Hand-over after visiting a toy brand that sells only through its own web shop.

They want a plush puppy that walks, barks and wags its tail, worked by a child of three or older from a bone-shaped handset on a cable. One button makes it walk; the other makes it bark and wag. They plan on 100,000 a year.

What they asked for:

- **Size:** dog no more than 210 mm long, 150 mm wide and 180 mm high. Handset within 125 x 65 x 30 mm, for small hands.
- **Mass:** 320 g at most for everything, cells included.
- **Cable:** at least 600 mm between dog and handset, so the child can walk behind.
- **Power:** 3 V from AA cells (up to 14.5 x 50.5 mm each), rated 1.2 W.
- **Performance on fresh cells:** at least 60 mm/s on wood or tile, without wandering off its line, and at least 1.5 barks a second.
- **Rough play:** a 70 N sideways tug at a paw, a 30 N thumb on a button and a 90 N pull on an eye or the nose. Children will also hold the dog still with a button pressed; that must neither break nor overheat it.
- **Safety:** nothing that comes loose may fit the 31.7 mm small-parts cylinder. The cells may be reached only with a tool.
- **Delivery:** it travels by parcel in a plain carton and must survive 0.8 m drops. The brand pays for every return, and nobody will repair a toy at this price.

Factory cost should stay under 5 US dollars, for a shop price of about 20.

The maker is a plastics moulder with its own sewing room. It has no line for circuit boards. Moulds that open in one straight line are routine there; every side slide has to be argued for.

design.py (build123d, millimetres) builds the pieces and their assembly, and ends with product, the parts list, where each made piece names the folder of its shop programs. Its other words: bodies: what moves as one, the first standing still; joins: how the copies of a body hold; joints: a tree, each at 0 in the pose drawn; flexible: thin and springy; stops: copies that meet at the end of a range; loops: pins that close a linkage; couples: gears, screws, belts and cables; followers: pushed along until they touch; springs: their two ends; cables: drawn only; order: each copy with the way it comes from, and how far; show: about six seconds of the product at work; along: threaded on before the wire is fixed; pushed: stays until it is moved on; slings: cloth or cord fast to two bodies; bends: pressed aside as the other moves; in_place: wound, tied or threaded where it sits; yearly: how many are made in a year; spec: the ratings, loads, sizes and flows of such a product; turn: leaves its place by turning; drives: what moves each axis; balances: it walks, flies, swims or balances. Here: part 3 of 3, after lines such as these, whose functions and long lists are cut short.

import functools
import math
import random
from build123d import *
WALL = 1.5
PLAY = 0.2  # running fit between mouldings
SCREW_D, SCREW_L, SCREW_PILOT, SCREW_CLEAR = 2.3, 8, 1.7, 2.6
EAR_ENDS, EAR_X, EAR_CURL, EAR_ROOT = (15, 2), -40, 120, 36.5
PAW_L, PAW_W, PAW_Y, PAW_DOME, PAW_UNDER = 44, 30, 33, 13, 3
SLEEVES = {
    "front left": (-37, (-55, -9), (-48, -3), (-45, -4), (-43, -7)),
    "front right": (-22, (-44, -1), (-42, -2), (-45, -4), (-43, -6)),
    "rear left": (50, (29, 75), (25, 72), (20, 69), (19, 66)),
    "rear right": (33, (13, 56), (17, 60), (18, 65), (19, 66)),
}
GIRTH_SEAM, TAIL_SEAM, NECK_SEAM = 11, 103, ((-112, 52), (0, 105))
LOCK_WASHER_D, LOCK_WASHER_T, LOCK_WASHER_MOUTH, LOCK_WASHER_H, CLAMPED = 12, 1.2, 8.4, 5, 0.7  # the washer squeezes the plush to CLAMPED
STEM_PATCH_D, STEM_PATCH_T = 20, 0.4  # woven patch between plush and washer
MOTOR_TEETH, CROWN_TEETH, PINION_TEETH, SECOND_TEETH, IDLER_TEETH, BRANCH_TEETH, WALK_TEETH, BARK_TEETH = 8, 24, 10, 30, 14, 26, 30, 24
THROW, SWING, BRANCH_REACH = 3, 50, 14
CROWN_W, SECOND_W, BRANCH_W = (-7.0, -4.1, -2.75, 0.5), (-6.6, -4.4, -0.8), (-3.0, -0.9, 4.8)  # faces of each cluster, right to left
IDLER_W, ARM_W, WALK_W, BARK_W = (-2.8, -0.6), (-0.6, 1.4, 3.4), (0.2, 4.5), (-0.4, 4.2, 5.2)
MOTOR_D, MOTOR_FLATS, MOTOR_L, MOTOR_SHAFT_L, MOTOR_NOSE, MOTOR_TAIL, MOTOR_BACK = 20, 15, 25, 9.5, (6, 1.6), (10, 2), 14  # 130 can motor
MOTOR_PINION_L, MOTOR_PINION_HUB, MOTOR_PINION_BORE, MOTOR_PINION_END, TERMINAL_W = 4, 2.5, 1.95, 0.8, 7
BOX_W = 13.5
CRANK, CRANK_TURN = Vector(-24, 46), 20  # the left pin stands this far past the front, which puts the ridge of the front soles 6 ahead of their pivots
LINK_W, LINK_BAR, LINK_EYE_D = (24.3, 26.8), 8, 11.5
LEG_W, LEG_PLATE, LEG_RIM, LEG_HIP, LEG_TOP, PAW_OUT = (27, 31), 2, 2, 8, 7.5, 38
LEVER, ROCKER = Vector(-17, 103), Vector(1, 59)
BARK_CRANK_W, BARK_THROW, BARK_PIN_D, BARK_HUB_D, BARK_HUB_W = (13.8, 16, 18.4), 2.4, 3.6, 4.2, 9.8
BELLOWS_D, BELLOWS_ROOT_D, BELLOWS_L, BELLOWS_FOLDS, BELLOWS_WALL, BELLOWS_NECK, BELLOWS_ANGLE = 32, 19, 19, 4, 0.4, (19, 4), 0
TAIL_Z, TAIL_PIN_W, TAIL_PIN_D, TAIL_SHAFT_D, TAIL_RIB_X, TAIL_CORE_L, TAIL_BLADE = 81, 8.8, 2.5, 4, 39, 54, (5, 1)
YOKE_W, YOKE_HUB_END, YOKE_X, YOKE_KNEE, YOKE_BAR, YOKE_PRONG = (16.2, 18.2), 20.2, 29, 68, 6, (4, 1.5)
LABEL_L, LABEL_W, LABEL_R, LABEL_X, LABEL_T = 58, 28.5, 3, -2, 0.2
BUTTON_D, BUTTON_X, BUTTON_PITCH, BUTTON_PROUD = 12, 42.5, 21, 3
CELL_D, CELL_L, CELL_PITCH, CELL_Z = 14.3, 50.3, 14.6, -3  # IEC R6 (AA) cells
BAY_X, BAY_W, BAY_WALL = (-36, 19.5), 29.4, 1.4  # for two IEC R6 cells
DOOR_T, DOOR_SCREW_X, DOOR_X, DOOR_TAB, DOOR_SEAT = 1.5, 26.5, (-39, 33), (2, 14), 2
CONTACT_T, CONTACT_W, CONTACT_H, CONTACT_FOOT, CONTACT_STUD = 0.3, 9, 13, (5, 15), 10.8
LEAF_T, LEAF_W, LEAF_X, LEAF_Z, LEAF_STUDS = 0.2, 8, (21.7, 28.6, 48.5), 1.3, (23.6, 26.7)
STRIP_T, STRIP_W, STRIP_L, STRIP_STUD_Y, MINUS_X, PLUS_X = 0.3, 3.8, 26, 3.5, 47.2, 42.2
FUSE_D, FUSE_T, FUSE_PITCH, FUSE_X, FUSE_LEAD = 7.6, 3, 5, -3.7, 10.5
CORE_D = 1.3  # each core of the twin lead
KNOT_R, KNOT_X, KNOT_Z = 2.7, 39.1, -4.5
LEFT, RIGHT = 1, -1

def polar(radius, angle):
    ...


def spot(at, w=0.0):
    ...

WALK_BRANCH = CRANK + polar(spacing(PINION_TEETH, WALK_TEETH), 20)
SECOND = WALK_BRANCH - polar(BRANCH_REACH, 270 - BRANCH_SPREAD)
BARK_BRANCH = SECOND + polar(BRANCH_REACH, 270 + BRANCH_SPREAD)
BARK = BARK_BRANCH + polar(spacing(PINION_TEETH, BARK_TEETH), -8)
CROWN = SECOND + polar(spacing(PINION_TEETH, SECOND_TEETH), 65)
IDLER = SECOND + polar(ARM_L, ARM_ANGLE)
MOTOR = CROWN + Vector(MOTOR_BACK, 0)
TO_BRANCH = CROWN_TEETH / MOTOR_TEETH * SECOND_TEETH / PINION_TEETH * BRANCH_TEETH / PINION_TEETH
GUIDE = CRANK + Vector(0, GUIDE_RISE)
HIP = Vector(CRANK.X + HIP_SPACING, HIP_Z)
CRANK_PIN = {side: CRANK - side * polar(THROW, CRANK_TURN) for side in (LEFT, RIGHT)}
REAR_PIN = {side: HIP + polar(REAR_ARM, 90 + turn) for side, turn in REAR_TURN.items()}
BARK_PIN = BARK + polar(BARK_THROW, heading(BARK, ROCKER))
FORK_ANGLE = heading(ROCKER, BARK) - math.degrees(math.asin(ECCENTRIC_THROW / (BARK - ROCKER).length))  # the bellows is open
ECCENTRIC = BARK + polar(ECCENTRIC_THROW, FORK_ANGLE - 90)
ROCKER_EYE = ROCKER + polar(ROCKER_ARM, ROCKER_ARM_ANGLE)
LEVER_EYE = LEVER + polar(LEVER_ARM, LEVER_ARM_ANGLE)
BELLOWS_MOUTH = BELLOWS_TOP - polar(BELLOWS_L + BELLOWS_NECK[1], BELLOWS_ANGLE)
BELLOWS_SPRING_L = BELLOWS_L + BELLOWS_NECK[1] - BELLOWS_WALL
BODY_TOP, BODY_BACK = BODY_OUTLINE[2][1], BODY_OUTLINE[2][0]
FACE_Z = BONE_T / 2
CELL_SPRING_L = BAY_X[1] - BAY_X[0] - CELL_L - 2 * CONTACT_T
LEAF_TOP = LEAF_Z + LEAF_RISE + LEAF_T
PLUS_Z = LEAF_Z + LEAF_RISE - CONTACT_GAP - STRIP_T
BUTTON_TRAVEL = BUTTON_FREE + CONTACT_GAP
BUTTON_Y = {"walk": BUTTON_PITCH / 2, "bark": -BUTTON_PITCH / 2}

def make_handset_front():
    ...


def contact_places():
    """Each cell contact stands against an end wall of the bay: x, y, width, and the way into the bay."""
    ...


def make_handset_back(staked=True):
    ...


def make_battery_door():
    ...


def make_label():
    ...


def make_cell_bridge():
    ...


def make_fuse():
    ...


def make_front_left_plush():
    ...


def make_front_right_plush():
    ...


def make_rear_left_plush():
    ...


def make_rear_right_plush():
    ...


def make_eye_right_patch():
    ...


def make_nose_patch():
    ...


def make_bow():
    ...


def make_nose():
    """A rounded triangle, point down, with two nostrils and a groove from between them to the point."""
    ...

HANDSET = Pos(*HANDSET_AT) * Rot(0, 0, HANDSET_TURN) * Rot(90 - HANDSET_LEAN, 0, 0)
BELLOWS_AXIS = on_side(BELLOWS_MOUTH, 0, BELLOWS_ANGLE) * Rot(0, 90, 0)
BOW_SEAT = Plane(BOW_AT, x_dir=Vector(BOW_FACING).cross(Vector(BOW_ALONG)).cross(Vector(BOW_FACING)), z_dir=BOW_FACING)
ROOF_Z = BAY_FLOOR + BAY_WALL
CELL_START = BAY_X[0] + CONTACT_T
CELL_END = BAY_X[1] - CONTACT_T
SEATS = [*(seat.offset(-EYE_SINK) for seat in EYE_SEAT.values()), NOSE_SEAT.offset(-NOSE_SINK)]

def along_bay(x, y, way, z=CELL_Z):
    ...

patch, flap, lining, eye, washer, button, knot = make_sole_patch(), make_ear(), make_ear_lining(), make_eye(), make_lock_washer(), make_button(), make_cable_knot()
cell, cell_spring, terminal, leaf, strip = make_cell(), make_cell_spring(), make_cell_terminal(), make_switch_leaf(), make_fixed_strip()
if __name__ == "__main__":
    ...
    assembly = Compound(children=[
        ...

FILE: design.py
        make_eye_right_patch(),  # Eye patch right-1
        make_nose_patch(),  # Nose patch-1
        make_front_left_plush(),  # Front left plush-1
        make_front_right_plush(),  # Front right plush-1
        make_rear_left_plush(),  # Rear left plush-1
        make_rear_right_plush(),  # Rear right plush-1
        *[Pos(middle, PAW_Y if "right" in name else -PAW_Y) * patch for name, (middle, *_) in SLEEVES.items()],  # Sole patch
        *[Pos(EAR_X, 0) * Rot(0, 0, turn) * flap for turn in (0, 180)],  # Ear
        *[Pos(EAR_X, 0) * Rot(0, 0, turn) * lining for turn in (0, 180)],  # Ear lining
        BOW_SEAT.location * make_bow(),  # Bow-1
        *[seat.location * eye for seat in SEATS[:2]],  # Eye
        SEATS[2].location * make_nose(),  # Nose-1
        *[seat.location * Pos(0, 0, -CLAMPED - STEM_PATCH_T) * washer for seat in SEATS],  # Lock washer
        HANDSET * make_handset_back(),  # Handset back-1
        HANDSET * make_handset_front(),  # Handset front-1
        HANDSET * make_battery_door(),  # Battery door-1
        HANDSET * Pos(0, 0, FACE_Z - LABEL_T) * make_label(),  # Label-1
        HANDSET * Pos(BUTTON_X, BUTTON_Y["walk"]) * button,  # Walk button-1
        HANDSET * Pos(BUTTON_X, BUTTON_Y["bark"]) * button,  # Bark button-1
        *[HANDSET * Pos(0, y, LEAF_Z) * leaf for y in BUTTON_Y.values()],  # Switch leaf
        *[HANDSET * Pos(x, 0, z) * Rot(0, 0, 90) * strip for x, z in ((PLUS_X, PLUS_Z), (MINUS_X, LEAF_TOP))],  # Fixed strip
        *[HANDSET * Pos(x, y, ROOF_Z) * Rot(0, 0, 180) * terminal for x, y, *_ in contact_places()[:2]],  # Cell terminal
        HANDSET * Pos(BAY_X[0], 0, ROOF_Z) * make_cell_bridge(),  # Cell bridge-1
        *[along_bay(x, way * CELL_PITCH / 2, way) * cell_spring for x, way in ((CELL_START, 1), (CELL_END, -1))],  # Cell spring
        *[along_bay(x + way * CELL_SPRING_L, way * CELL_PITCH / 2, way) * cell for x, way in ((CELL_START, 1), (CELL_END, -1))],  # Cell
        HANDSET * Pos(FUSE_X, (CELL_PITCH - FUSE_PITCH) / 2, ROOF_Z) * make_fuse(),  # Fuse-1
        Pos(GIRTH_SEAM, 0, BODY_TOP - WALL - CORE_D - PLAY) * knot,  # Cable knot-1
        along_bay(KNOT_X, 0, 1, KNOT_Z) * knot,  # Cable knot-2
    ])


# ================================================================ the product
def in_handset(*point):
    return list((HANDSET * Pos(*point)).position)


def handset_way(*way):
    return list(Vector(in_handset(*way)) - HANDSET.position)


def way_of(place):
    return list(Plane(place).z_dir)


def copies(name, *numbers):
    return [f"{name}-{n}" for n in numbers]


def made(folder, material, finish, **more):
    return {"folder": folder, "material": material, "finish": finish, **more}


def cable(points, finish, d=CORE_D):
    points = [Vector(p) for p in points]
    ways = [(points[min(k + 1, len(points) - 1)] - p).normalized() + (p - points[k - 1]).normalized() if 0 < k < len(points) - 1 else points[1] - p if k == 0 else p - points[-2] for k, p in enumerate(points)]
    return {"d": d, "finish": finish, "through": [["frame", list(p), list(w.normalized())] for p, w in zip(points, ways)]}


def twin_lead(hand):
    """One core of the twin lead: from its switch leaf out between the lobes, through the hank behind the handset, in at the dog's back and to its motor terminal."""
    half, back = hand * CORE_D / 2, BODY_TOP
    inside = [(26, hand * (BUTTON_PITCH - LEAF_W + CORE_D) / 2, LEAF_Z + LEAF_T + CORE_D / 2), (29.5, hand * 5.3, 1.2), (33, hand * 2.5, -2.8), (KNOT_X - 2, half, KNOT_Z), (KNOT_X + 2, half, KNOT_Z),
              (45, half, -2.6), (49, half, -0.2), (52, half, 0)]
    hank = [(58, 2, -0.5), (65, 7, -4), (66, 8, -11), (57, 3, -16), (30, -3, -16), (-30, -5, -16), (-50, -7, -16), (-59, -13, -16), (-69, -17, -16), (-74, -16, -21), (-67, -15, -25), (-50, -8, -24), (0, -4, -23),
            (45, -3, -23), (60, 1, -23), (66, 3, -28), (56, -1, -32), (0, -6, -29), (-40, -6, -21), (-57, -8, -12), (-68, -12, -11), (-78, -12, -11), (-84, -5, -12), (-82, 4, -13), (-75, 8, -14), (-65, 6, -15),
            (-54, 1, -18), (-44, -1, -19), (-38, 4, -19), (-43, 14, -21), (-48, 25, -25)]
    free = [(18, -80, 57), (22, -65, 69), (24, -50, 82), (25, -35, 93), (25, -20, 101), (21, -9, 104), (14, -2, 104)]
    dog = [(GIRTH_SEAM, 0, back + 8), (GIRTH_SEAM, 0, back - 1), (GIRTH_SEAM, 0, back - 5), (GIRTH_SEAM + 1, 2, back - 10), (17, 6, 76), (30, 8, 75.5), (42, 8, 75.3), (47.5, 7, 72)]
    end = (MOTOR.X + MOTOR_L + 3, hand * TERMINAL_W, MOTOR.Y + 1.2 + CORE_D / 2)
    return [*(in_handset(*p) for p in inside), *(in_handset(x, y + half, z) for x, y, z in hank), *((x, y + half, z) for x, y, z in (*free, *dog)), end]


PINK, ACETAL, STEEL = "#f7d6df fabric", "acetal (POM)", "cold-heading steel C10C"
SHELL, GEAR, PURPLE = "#e9dcdc plastic", "white plastic", "#b4239f plastic"
ACROSS, ALONG, UP = [0, -1, 0], [1, 0, 0], [0, 0, 1]
FROM_LEFT, FROM_RIGHT = {"from": ACROSS, "travel": 45}, {"from": [0, 1, 0], "travel": 45}
FROM_FACE, FROM_BACK = {"from": handset_way(0, 0, 1), "travel": 30}, {"from": handset_way(0, 0, -1), "travel": 30}
SIDES = {LEFT: "left", RIGHT: "right"}
QUARTERS = [name.capitalize() for name in SLEEVES]
MOTOR_SPEED, MOTOR_RATED, MOTOR_STALL = 7500 * 6, 0.0008, 0.004  # 130 motor at 3 V: degrees a second, N m
EFFICIENCY, PULL = 0.6, 70  # of either gear train; N with which a child tugs at a paw
STEPS, BARKS = 3, 4


def hinge(name, on, at, w=0.0, axis=ACROSS, **more):
    return {"name": name, "type": "hinge", "on": on, "moves": name, "at": spot(at, w), "axis": axis, **more}


def geared(follows, drive, ratio, *between):
    return {"follows": follows, "drive": drive, "ratio": ratio, "between": list(between)}


def at_speed(branch, angle):
    return {"move": {branch: angle}, "seconds": round(abs(angle) * TO_BRANCH / MOTOR_SPEED, 2), "steady": True}


product = {
    "name": "Walking and barking plush puppy with cable handset",
    "yearly": 100000,
    "pieces": {
        "Body shell right": made("body_right", "ABS", SHELL), "Body shell left": made("body_left", "ABS", SHELL),
        "Gearbox right": made("gearbox_right", "ABS", "#f0d060 plastic"), "Gearbox left": made("gearbox_left", "ABS", "#f0d060 plastic"),
        "Head shell right": made("head_right", "ABS", SHELL), "Head shell left": made("head_left", "ABS", SHELL),
        "Screw": {"bought": "TAPPING 2.3x8"},
        "Retaining washer": {"bought": "nylon screw retainer 1.9 x 4.5 x 0.7", "material": "PA6", "finish": "white plastic", "grams": 0.01},
        "Leg screw": {"bought": "washer-head tapping screw 2.3 x 8, head 9", "material": "steel", "finish": "zinc steel", "grams": 0.6,
                      "threads": [{"male": True, "d": SCREW_D, "pitch": -0.9, "from": [0, 0, 0], "to": [0, 0, -SCREW_L]}]},
        "Motor": {"bought": "130 DC motor 3 V 1.2 W, 10000 rpm, 1.8 ohm, knurled shaft", "material": "steel", "finish": "zinc steel", "grams": 11},
        "Motor rotor": {"bought": "130 DC motor 3 V 1.2 W, 10000 rpm, 1.8 ohm, knurled shaft", "material": "steel", "finish": "steel", "grams": 6},
        "Capacitor": {"bought": "ceramic capacitor 100 nF 50 V", "material": "ceramic", "finish": "#c98a3c plastic", "grams": 0.2},
        "Motor pinion": made("motor_pinion", ACETAL, GEAR), "Crown gear": made("crown_gear", ACETAL, GEAR), "Second gear": made("second_gear", ACETAL, GEAR),
        "Branch gear": made("branch_gear", ACETAL, GEAR), "Idler": made("idler", ACETAL, GEAR), "Swing arm": made("swing_arm", ACETAL, GEAR),
        "Walk gear": made("walk_gear", ACETAL, GEAR), "Clutch hub": made("clutch_hub", ACETAL, GEAR), "Spring collar": made("spring_collar", ACETAL, GEAR),
        "Bark gear": made("bark_gear", ACETAL, GEAR), "Bark crank": made("bark_crank", ACETAL, GEAR), "Leg crank": made("leg_crank", ACETAL, GEAR), "Side link": made("side_link", ACETAL, GEAR),
        "Gear shaft": made("gear_shaft", STEEL, "nickel"), "Crankshaft": made("crankshaft", STEEL, "nickel"), "Bark shaft": made("bark_shaft", STEEL, "nickel"), "Idler pin": made("idler_pin", STEEL, "nickel"),
        "Drag washer": {"bought": "curved spring washer 3.2 x 5.5 x 0.05, 1.0 high, 1.4 N/mm", "material": "spring steel", "finish": "steel", "grams": 0.006, "flexible": True},
        "Clutch spring": made("clutch_spring", "spring steel", "steel"), "Bellows spring": made("bellows_spring", "spring steel", "steel"),
        **{f"{name} leg": made(f"{name.lower().replace(' ', '_')}_leg", "ABS", SHELL) for name in QUARTERS},
        "Pull wire": made("pull_wire", "spring steel", "steel"), "Bark lever": made("bark_lever", "ABS", SHELL), "Bark rocker": made("bark_rocker", "PA6", GEAR),
        "Bellows": made("bellows", "LDPE", "white plastic", flexible=True), "Reed holder": made("reed_holder", "ABS", SHELL, set=True), "Reed": made("reed", "brass C260", "brass"),
        "Tail arm": made("tail_arm", "PP", GEAR), "Tail core": made("tail_core", "PP", GEAR),
        "Head filling": {"bought": "polyester fibre filling", "material": "felt", "finish": "white felt", "grams": 5.2},
        "Tail filling": {"bought": "polyester wadding", "material": "felt", "finish": "white felt", "grams": 1},
        "Tail sleeve": made("tail_sleeve", "fabric", PINK), "Head plush left": made("head_left_plush", "fabric", PINK), "Head plush right": made("head_right_plush", "fabric", PINK),
        "Eye patch left": made("eye_left_patch", "fabric", "#efe9e2 fabric"), "Eye patch right": made("eye_right_patch", "fabric", "#efe9e2 fabric"), "Nose patch": made("nose_patch", "fabric", "#efe9e2 fabric"),
        **{f"{name} plush": made(f"{name.lower().replace(' ', '_')}_plush", "fabric", PINK) for name in QUARTERS},
        "Sole patch": made("sole_patch", "fabric", "#f6c3cf fabric"), "Ear": made("ear", "fabric", PINK), "Ear lining": made("ear_lining", "fabric", PINK), "Bow": made("bow", "fabric", "#d0195f fabric"),
        "Eye": made("eye", "PC", "#24100c plastic"), "Nose": made("nose", "ABS", "black plastic"), "Lock washer": made("lock_washer", "PA6", GEAR),
        "Handset back": made("handset_back", "ABS", PURPLE, set=True), "Handset front": made("handset_front", "ABS", PURPLE), "Battery door": made("battery_door", "ABS", PURPLE),

        "Label": made("label", "card", "#ebe4ee card"), "Walk button": made("button", "ABS", "white plastic"), "Bark button": made("button", "ABS", "#b3a9de plastic"),
        "Switch leaf": made("switch_leaf", "phosphor bronze", "phosphor bronze", flexible=True), "Fixed strip": made("fixed_strip", "phosphor bronze", "phosphor bronze"),
        "Cell terminal": made("cell_terminal", "steel DC01", "nickel"), "Cell bridge": made("cell_bridge", "steel DC01", "nickel"), "Cell spring": made("cell_spring", "spring steel", "nickel"),
        "Cell": {"bought": "CELL AA", "grams": 23},
        "Cable knot": {"bought": "twin lead 2 x 26 AWG, knotted", "material": "rubber", "finish": "#d9d4e2 rubber", "grams": 0.1},
        "Fuse": {"bought": "resettable PTC fuse, holds 0.4 A, trips at 0.8 A, 0.55 to 0.86 ohm, 60 V", "material": "ceramic", "finish": "#d8b030 plastic", "grams": 0.3},
    },
    "bodies": {
        "frame": [],
        "motor": ["Motor rotor-1", "Motor pinion-1"], "crown": ["Crown gear-1"], "second": ["Second gear-1"],
        "selector": ["Swing arm-1", "Idler pin-1", "Drag washer-1"], "idler": ["Idler-1"], "walk branch": ["Branch gear-1"], "bark branch": ["Branch gear-2"],
        # the walk gear is loose on the crankshaft and drives it through the sprung ratchet; short of slipping they turn as one
        "walk": ["Crankshaft-1", "Walk gear-1", "Clutch hub-1", "Clutch spring-1", "Spring collar-1", *copies("Leg crank", 1, 2), *copies("Leg screw", 1, 4)],
        "left link": ["Side link-1"], "right link": ["Side link-2"],
        **{f"{name.lower()} leg": [f"{name} leg-1", f"Sole patch-{k + 1}"] for k, name in enumerate(QUARTERS)},
        "bark": ["Bark shaft-1", "Bark gear-1", "Bark crank-1"], "rocker": ["Bark rocker-1"], "wire": ["Pull wire-1"], "lever": ["Bark lever-1"],
        "tail arm": ["Tail arm-1"], "tail": ["Tail core-1", "Tail filling-1"],
        "walk button": ["Walk button-1"], "bark button": ["Bark button-1"],
    },
    "joins": [
        ["Motor pinion-1", "Motor rotor-1", "press"], ["Capacitor-1", "Motor-1", "solder"], ["Idler pin-1", "Swing arm-1", "press"],
        *([hub, "Crankshaft-1", "press"] for hub in ("Clutch hub-1", "Spring collar-1", *copies("Leg crank", 1, 2))),
        ["Bark gear-1", "Bark shaft-1", "press"], ["Bark crank-1", "Bark shaft-1", "press"],
        ["Bellows-1", "Reed holder-1", "press"], ["Reed holder-1", "Reed-1", "stake"],
        *([f"Sole patch-{k + 1}", f"{name} leg-1", "glue"] for k, name in enumerate(QUARTERS)),
        *([f"{name} plush-1", f"Sole patch-{k + 1}", "sew"] for k, name in enumerate(QUARTERS)),
        *([f"{a} plush-1", f"{b} plush-1", "sew"] for a, b in (QUARTERS[:2], QUARTERS[2:], QUARTERS[::2], QUARTERS[1::2])),
        *([f"Front {side} plush-1", f"Head plush {side}-1", "sew"] for side in SIDES.values()),
        *(["Tail sleeve-1", f"Rear {side} plush-1", "sew"] for side in SIDES.values()),
        *([f"Eye patch {side}-1", f"Head plush {side}-1", "sew"] for side in SIDES.values()),
        *(["Nose patch-1", f"Head plush {side}-1", "sew"] for side in SIDES.values()),
        ["Head plush left-1", "Head plush right-1", "sew"], ["Ear lining-1", "Head plush left-1", "sew"], ["Ear lining-2", "Head plush right-1", "sew"], ["Bow-1", "Ear-1", "sew"],
        ["Ear lining-1", "Ear-1", "sew"], ["Ear lining-2", "Ear-2", "sew"],
        *([f"Lock washer-{k + 1}", stem, "snap"] for k, stem in enumerate(("Eye-1", "Eye-2", "Nose-1"))),
        ["Label-1", "Handset front-1", "glue"],
        *(["Handset back-1", strip, "stake"] for strip in (*copies("Switch leaf", 1, 2), *copies("Fixed strip", 1, 2), *copies("Cell terminal", 1, 2), "Cell bridge-1")),
        ["Cell spring-1", "Cell bridge-1", "solder"], ["Cell spring-2", "Cell terminal-2", "solder"], ["Fuse-1", "Cell terminal-1", "solder"],
    ],
    "joints": [
        hinge("walk", "frame", CRANK), hinge("walk branch", "frame", WALK_BRANCH),
        # the idler's drag swings the selector over, and the force on its teeth holds it against the stop
        hinge("selector", "frame", SECOND, range=[0, SWING], holds_by="load"), hinge("idler", "selector", IDLER, sum(IDLER_W) / 2),
        hinge("second", "frame", SECOND, SECOND_W[1]), hinge("crown", "frame", CROWN, CROWN_W[1]), hinge("motor", "frame", MOTOR, axis=ALONG),
        *(hinge(f"front {name} leg", "walk", CRANK_PIN[side], side * sum(LEG_W) / 2) for side, name in SIDES.items()),
        *(hinge(f"{name} link", "walk", CRANK_PIN[side], side * sum(LINK_W) / 2) for side, name in SIDES.items()),
        *(hinge(f"rear {name} leg", "frame", HIP, side * sum(LEG_W) / 2) for side, name in SIDES.items()),
        hinge("bark", "frame", BARK, BOX_W - WALL, axis=[0, 1, 0]), hinge("bark branch", "frame", BARK_BRANCH),
        hinge("rocker", "frame", ROCKER, sum(BARK_CRANK_W[:2]) / 2), hinge("wire", "rocker", ROCKER_EYE, BARK_CRANK_W[1]), hinge("lever", "frame", LEVER),
        hinge("tail arm", "frame", ROCKER, YOKE_W[1]),
        {"name": "tail", "type": "hinge", "on": "frame", "moves": "tail", "at": [BODY_BACK - 1, 0, TAIL_Z], "axis": ALONG},
        *({"name": f"{name} button", "type": "slide", "on": "frame", "moves": f"{name} button", "at": in_handset(BUTTON_X, y, FACE_Z - 2), "axis": handset_way(0, 0, -1), "range": [0, BUTTON_TRAVEL]} for name, y in BUTTON_Y.items()),
    ],
    "stops": [
        *({"joint": "selector", "at": at, "between": ["Swing arm-1", "Gearbox left-1"]} for at in (0, SWING)),
        # a pressed button bottoms on the plus strip with its leaf between them
        *({"joint": f"{name} button", "at": at, "between": [f"{name.capitalize()} button-1", stop]} for name in BUTTON_Y for at, stop in ((0, "Handset front-1"), (BUTTON_TRAVEL, "Fixed strip-1"))),
    ],
    "loops": [
        *({"between": [f"front {name} leg", "frame"], "type": "slot", "at": spot(GUIDE, side * sum(LEG_W) / 2), "axis": ACROSS, "along": spot((GUIDE - CRANK_PIN[side]).normalized())} for side, name in SIDES.items()),
        *({"between": [f"{name} link", f"rear {name} leg"], "at": spot(REAR_PIN[side], side * sum(LEG_W) / 2), "axis": ACROSS} for side, name in SIDES.items()),
        {"between": ["rocker", "bark"], "type": "slot", "at": spot(ECCENTRIC, sum(BARK_CRANK_W[:2]) / 2), "axis": ACROSS, "along": spot(polar(1, FORK_ANGLE))},
        {"between": ["wire", "lever"], "at": spot(LEVER_EYE), "axis": ACROSS},
        {"between": ["tail arm", "bark"], "type": "slot", "at": spot(BARK_PIN, sum(YOKE_W) / 2), "axis": ACROSS, "along": spot((BARK - ROCKER).normalized())},
    ],
    "couples": [
        geared("walk", "walk branch", -PINION_TEETH / WALK_TEETH, "Walk gear-1", "Branch gear-1"),
        geared("bark", "bark branch", PINION_TEETH / BARK_TEETH, "Bark gear-1", "Branch gear-2"),
        geared("crown", "second", -SECOND_TEETH / PINION_TEETH, "Crown gear-1", "Second gear-1"),
        geared("motor", "crown", CROWN_TEETH / MOTOR_TEETH, "Motor pinion-1", "Crown gear-1"),
    ],
    # The motor drives crown, second gear and idler, and the idler whichever branch it has swung into; the other branch stands still.
    "followers": [{"joint": "idler", "between": ["Idler-1", *copies("Branch gear", 1, 2)], "pushed": True}, {"joint": "second", "between": ["Second gear-1", "Idler-1"], "pushed": True},
                  {"joint": "tail", "between": ["Tail core-1", "Tail arm-1"], "pushed": True}],
    # Through 70.2 to 1 the motor gives the crankshaft 34 mN m at 107 rpm, and through 56.2 to 1 the bark crank 27 mN m at 134 rpm (60 % efficient).
    # Walking takes about 20 mN m, and the eccentric about 12 with its friction. Stalled on cells of 2.5 V the crankshaft still gets 70, so its clutch slips first.
    "drives": [{"joint": "motor", "by": ["Motor-1", "Motor rotor-1"], "rated": MOTOR_RATED, "peak": MOTOR_STALL, "speed": MOTOR_SPEED}],
    "slings": [*([f"{name} plush-1", "frame", f"{name.lower()} leg"] for name in QUARTERS), ["Tail sleeve-1", "frame", "tail"]],
    "bends": [["Switch leaf-1", "Walk button-1"], ["Switch leaf-2", "Bark button-1"]],
    # Bellows and spring stand on the reed holder; the spring lifts the lever through the bellows' top
    "springs": [{"copy": copy, "from": ["frame", spot(BELLOWS_MOUTH)], "to": ["lever", spot(BELLOWS_MOUTH + polar(length, BELLOWS_ANGLE))]}
                for copy, length in (("Bellows-1", BELLOWS_NECK[1] + BELLOWS_L), ("Bellows spring-1", BELLOWS_SPRING_L))],
    # Supply: one rail, 3 V from two AA cells in series, 0.33 A running. Motor (1.8 ohm), fuse (0.55 to 0.86), cells (0.3) and lead (0.2) pass
    # 0.95 to 1.05 A in a stall, and 0.82 A or more on cells of 2.6 V: over the 0.8 A that trips the fuse in the plus lead.
    # Plus: cell terminal, fuse, red wire, lower fixed strip. Minus: cell terminal, black wire, upper fixed strip.
    # Motor: each terminal has one core of the twin lead to one switch leaf. A leaf rests on minus, and its button moves it to plus,
    # so the two buttons run the motor opposite ways, and letting go stops it. There are no brakes, sensors or controller.
    "cables": [
        *(cable(twin_lead(hand), "#d9d4e2 rubber") for hand in (1, -1)),
        cable([in_handset(*p) for p in ((FUSE_X + FUSE_LEAD, CELL_PITCH / 2 - FUSE_PITCH, ROOF_Z + 0.6), (21, 2, ROOF_Z + 0.7), (31, 1.2, 4.3), (37, 0, 2.1), (PLUS_X, 0, PLUS_Z + STRIP_T + 0.5))], "red rubber", 1),
        cable([in_handset(*p) for p in ((BAY_X[1] - 1.5, -CELL_PITCH / 2, ROOF_Z + CONTACT_T + 0.5), (24, -5.5, ROOF_Z + 0.6), (33, -1.5, 5.2), (42, 0, 3.9), (MINUS_X, 0, LEAF_TOP + STRIP_T + 0.5))], "black rubber", 1),
    ],
    "order": [
        {"put": ["Body shell right-1"]},
        {"group": "gearbox", "steps": [
            {"put": ["Gearbox right-1"]},
            {"put": copies("Gear shaft", 1, 2, 3, 4), **FROM_LEFT},
            {"put": ["Second gear-1"], **FROM_LEFT}, {"put": ["Crown gear-1"], **FROM_LEFT}, {"put": copies("Branch gear", 1, 2), **FROM_LEFT},
            {"group": "swing gear", "steps": [{"put": ["Swing arm-1"]}, {"group": "idler", "steps": [{"put": ["Idler pin-1"]}, {"put": ["Drag washer-1"], **FROM_LEFT}, {"put": ["Idler-1"], **FROM_LEFT}]}, {"put": ["@idler"], **FROM_RIGHT}]},
            {"put": ["@swing gear"], **FROM_LEFT},
            {"group": "clutch", "steps": [{"put": ["Crankshaft-1"]}, {"put": ["Clutch hub-1"], **FROM_LEFT}, {"put": ["Walk gear-1"], **FROM_RIGHT}, {"put": ["Clutch spring-1"], **FROM_RIGHT}, {"put": ["Spring collar-1"], **FROM_RIGHT}]},
            {"put": ["@clutch"], **FROM_LEFT},
            {"group": "motor", "steps": [{"put": ["Motor-1", "Motor rotor-1"]}, {"put": ["Motor pinion-1"], "from": [-1, 0, 0], "travel": 15}, {"put": ["Capacitor-1"], "from": ALONG, "travel": 15}]},
            {"put": ["@motor"], **FROM_LEFT},
            {"group": "bark shaft", "steps": [{"put": ["Bark shaft-1"]}, {"put": ["Bark gear-1"], **FROM_RIGHT}]},
            {"put": ["@bark shaft"], **FROM_LEFT}, {"put": ["Gearbox left-1"], **FROM_LEFT},
            {"put": copies("Screw", 1, 2, 3), **FROM_LEFT}, {"put": ["Leg crank-1"], **FROM_LEFT}, {"put": ["Leg crank-2"], **FROM_RIGHT},
            {"put": ["Bark crank-1"], **FROM_LEFT}, {"put": ["Bark rocker-1"], **FROM_LEFT},
        ]},
        {"put": ["@gearbox"], "from": ACROSS, "travel": 65},
        {"put": ["Tail core-1"], **FROM_LEFT}, {"put": ["Tail arm-1"], **FROM_LEFT},
        {"put": ["Head shell right-1"], "from": ACROSS, "travel": 65},
        {"group": "barker", "steps": [{"put": ["Reed holder-1"]}, *({"put": [copy], "from": way_of(BELLOWS_AXIS), "travel": 30} for copy in ("Reed-1", "Bellows spring-1", "Bellows-1"))]},
        {"put": ["@barker"], **FROM_LEFT}, {"put": ["Gear shaft-5"], **FROM_LEFT}, {"put": ["Bark lever-1"], **FROM_LEFT}, {"put": ["Pull wire-1"], **FROM_LEFT},
        {"put": ["Head shell left-1"], **FROM_LEFT}, {"put": copies("Screw", 4, 5), **FROM_LEFT},
        {"put": ["Cable knot-1"], "in_place": "tied"}, {"put": ["Body shell left-1"], **FROM_LEFT}, {"put": copies("Screw", 6, 7, 8, 9), **FROM_LEFT},
        {"put": ["Side link-1"], **FROM_LEFT}, {"put": ["Front left leg-1", "Rear left leg-1"], **FROM_LEFT}, {"put": copies("Leg screw", 1, 2, 3), **FROM_LEFT},
        {"put": ["Side link-2"], **FROM_RIGHT}, {"put": ["Front right leg-1", "Rear right leg-1"], **FROM_RIGHT}, {"put": copies("Leg screw", 4, 5, 6), **FROM_RIGHT},
        {"put": ["Tail filling-1"], "from": UP, "travel": 40}, {"put": ["Head filling-1"], "from": UP, "travel": 90},
        *({"put": [f"{name} plush-1"], "from": ACROSS if "left" in name else [0, 1, 0], "travel": 70} for name in QUARTERS),
        {"put": copies("Sole patch", 1, 2, 3, 4), "from": [0, 0, -1], "travel": 15}, {"put": ["Tail sleeve-1"], "from": UP, "travel": 60},
        {"group": "face", "steps": [
            {"put": ["Head plush left-1"]}, {"put": ["Head plush right-1"], "from": [0, 1, 0], "travel": 20},
            *({"put": [patch], "from": list(-seat.z_dir), "travel": 10} for patch, seat in zip(("Eye patch left-1", "Eye patch right-1", "Nose patch-1"), SEATS)),
            *(step for k, (stem, seat) in enumerate(zip(("Eye-1", "Eye-2", "Nose-1"), SEATS))
              for step in ({"put": [stem], "from": list(seat.z_dir), "travel": 15}, {"put": [f"Lock washer-{k + 1}"], "from": list(-seat.z_dir), "travel": 10})),
            *({"put": [f"{layer}-{k}"], **way} for k, way in ((1, FROM_LEFT), (2, FROM_RIGHT)) for layer in ("Ear lining", "Ear"))]},
        {"put": ["@face"], "from": [-0.5, 0, 1], "travel": 110},
        {"put": ["Bow-1"], "from": list(BOW_SEAT.z_dir), "travel": 20},
        {"group": "handset", "steps": [
            {"put": ["Handset back-1"]}, {"put": ["Cable knot-2"], "in_place": "tied"},
            *(step for name, plate, spring, way in (("bridge", "Cell bridge-1", "Cell spring-1", 1), ("minus terminal", "Cell terminal-2", "Cell spring-2", -1))
              for step in ({"group": name, "steps": [{"put": [plate]}, {"put": [spring], "from": handset_way(way, 0, 0), "travel": 15}]}, {"put": [f"@{name}"], **FROM_FACE})),
            {"put": ["Cell terminal-1", "Fixed strip-1"], **FROM_FACE}, {"put": copies("Switch leaf", 1, 2), **FROM_FACE}, {"put": ["Fixed strip-2", "Fuse-1"], **FROM_FACE},
            {"group": "handset front", "steps": [{"put": ["Handset front-1"]}, {"put": ["Walk button-1", "Bark button-1"], **FROM_BACK}, {"put": ["Label-1"], **FROM_FACE}]},
            {"put": ["@handset front"], **FROM_FACE}, {"put": copies("Screw", 10, 11, 12, 13), **FROM_BACK}, {"put": ["Cell-1"], **FROM_BACK}, {"put": ["Cell-2"], **FROM_BACK},
            {"put": ["Retaining washer-1"], **FROM_BACK},
            {"put": ["Battery door-1"], "turn": {"at": in_handset(DOOR_X[0], 0, -FACE_Z), "axis": handset_way(0, 1, 0), "angle": 4}, "path": [handset_way(2.6, 0, -0.2), handset_way(0, 0, -15)]},
            {"put": ["Screw-14"], **FROM_BACK}]},
        {"put": ["@handset"], "from": UP, "travel": 70},
    ],
    "show": [
        {"move": {"walk button": BUTTON_TRAVEL}, "seconds": 0.5}, at_speed("walk branch", -STEPS * 360 * WALK_TEETH / PINION_TEETH), {"move": {"walk button": 0}, "seconds": 0.5},
        {"move": {"bark button": BUTTON_TRAVEL}, "seconds": 0.5}, {"move": {"selector": SWING}, "seconds": 0.4}, at_speed("bark branch", BARKS * 360 * BARK_TEETH / PINION_TEETH),
        {"move": {"bark button": 0}, "seconds": 0.5},
    ],
    # The dog's 194 g centre on x = -5, far enough behind the ridge of its front soles for it to keep its heading at 46 mm a turn.
    "balances": True,
    # Loads: the walk crank at twice the slip of its clutch, the bark crank at the stall of the motor on a full 3 V, a thumb on each button, a tug at a front and at a rear paw.
    "spec": {"grams": 274, "volts": 3, "watts": 1.2,
             "loads": [{"joint": "walk", "newton_metres": 0.11}, {"joint": "bark", "newton_metres": round(MOTOR_STALL * TO_BRANCH * BARK_TEETH / PINION_TEETH * EFFICIENCY, 3)},
                       {"joint": "walk button", "newtons": 30}, {"joint": "bark button", "newtons": 30},
                       *({"on": f"{name} leg-1", "newtons": PULL, "way": ACROSS, "at": [SLEEVES[name.lower()][0], -PAW_Y, 4]} for name in QUARTERS[::2])]},
}
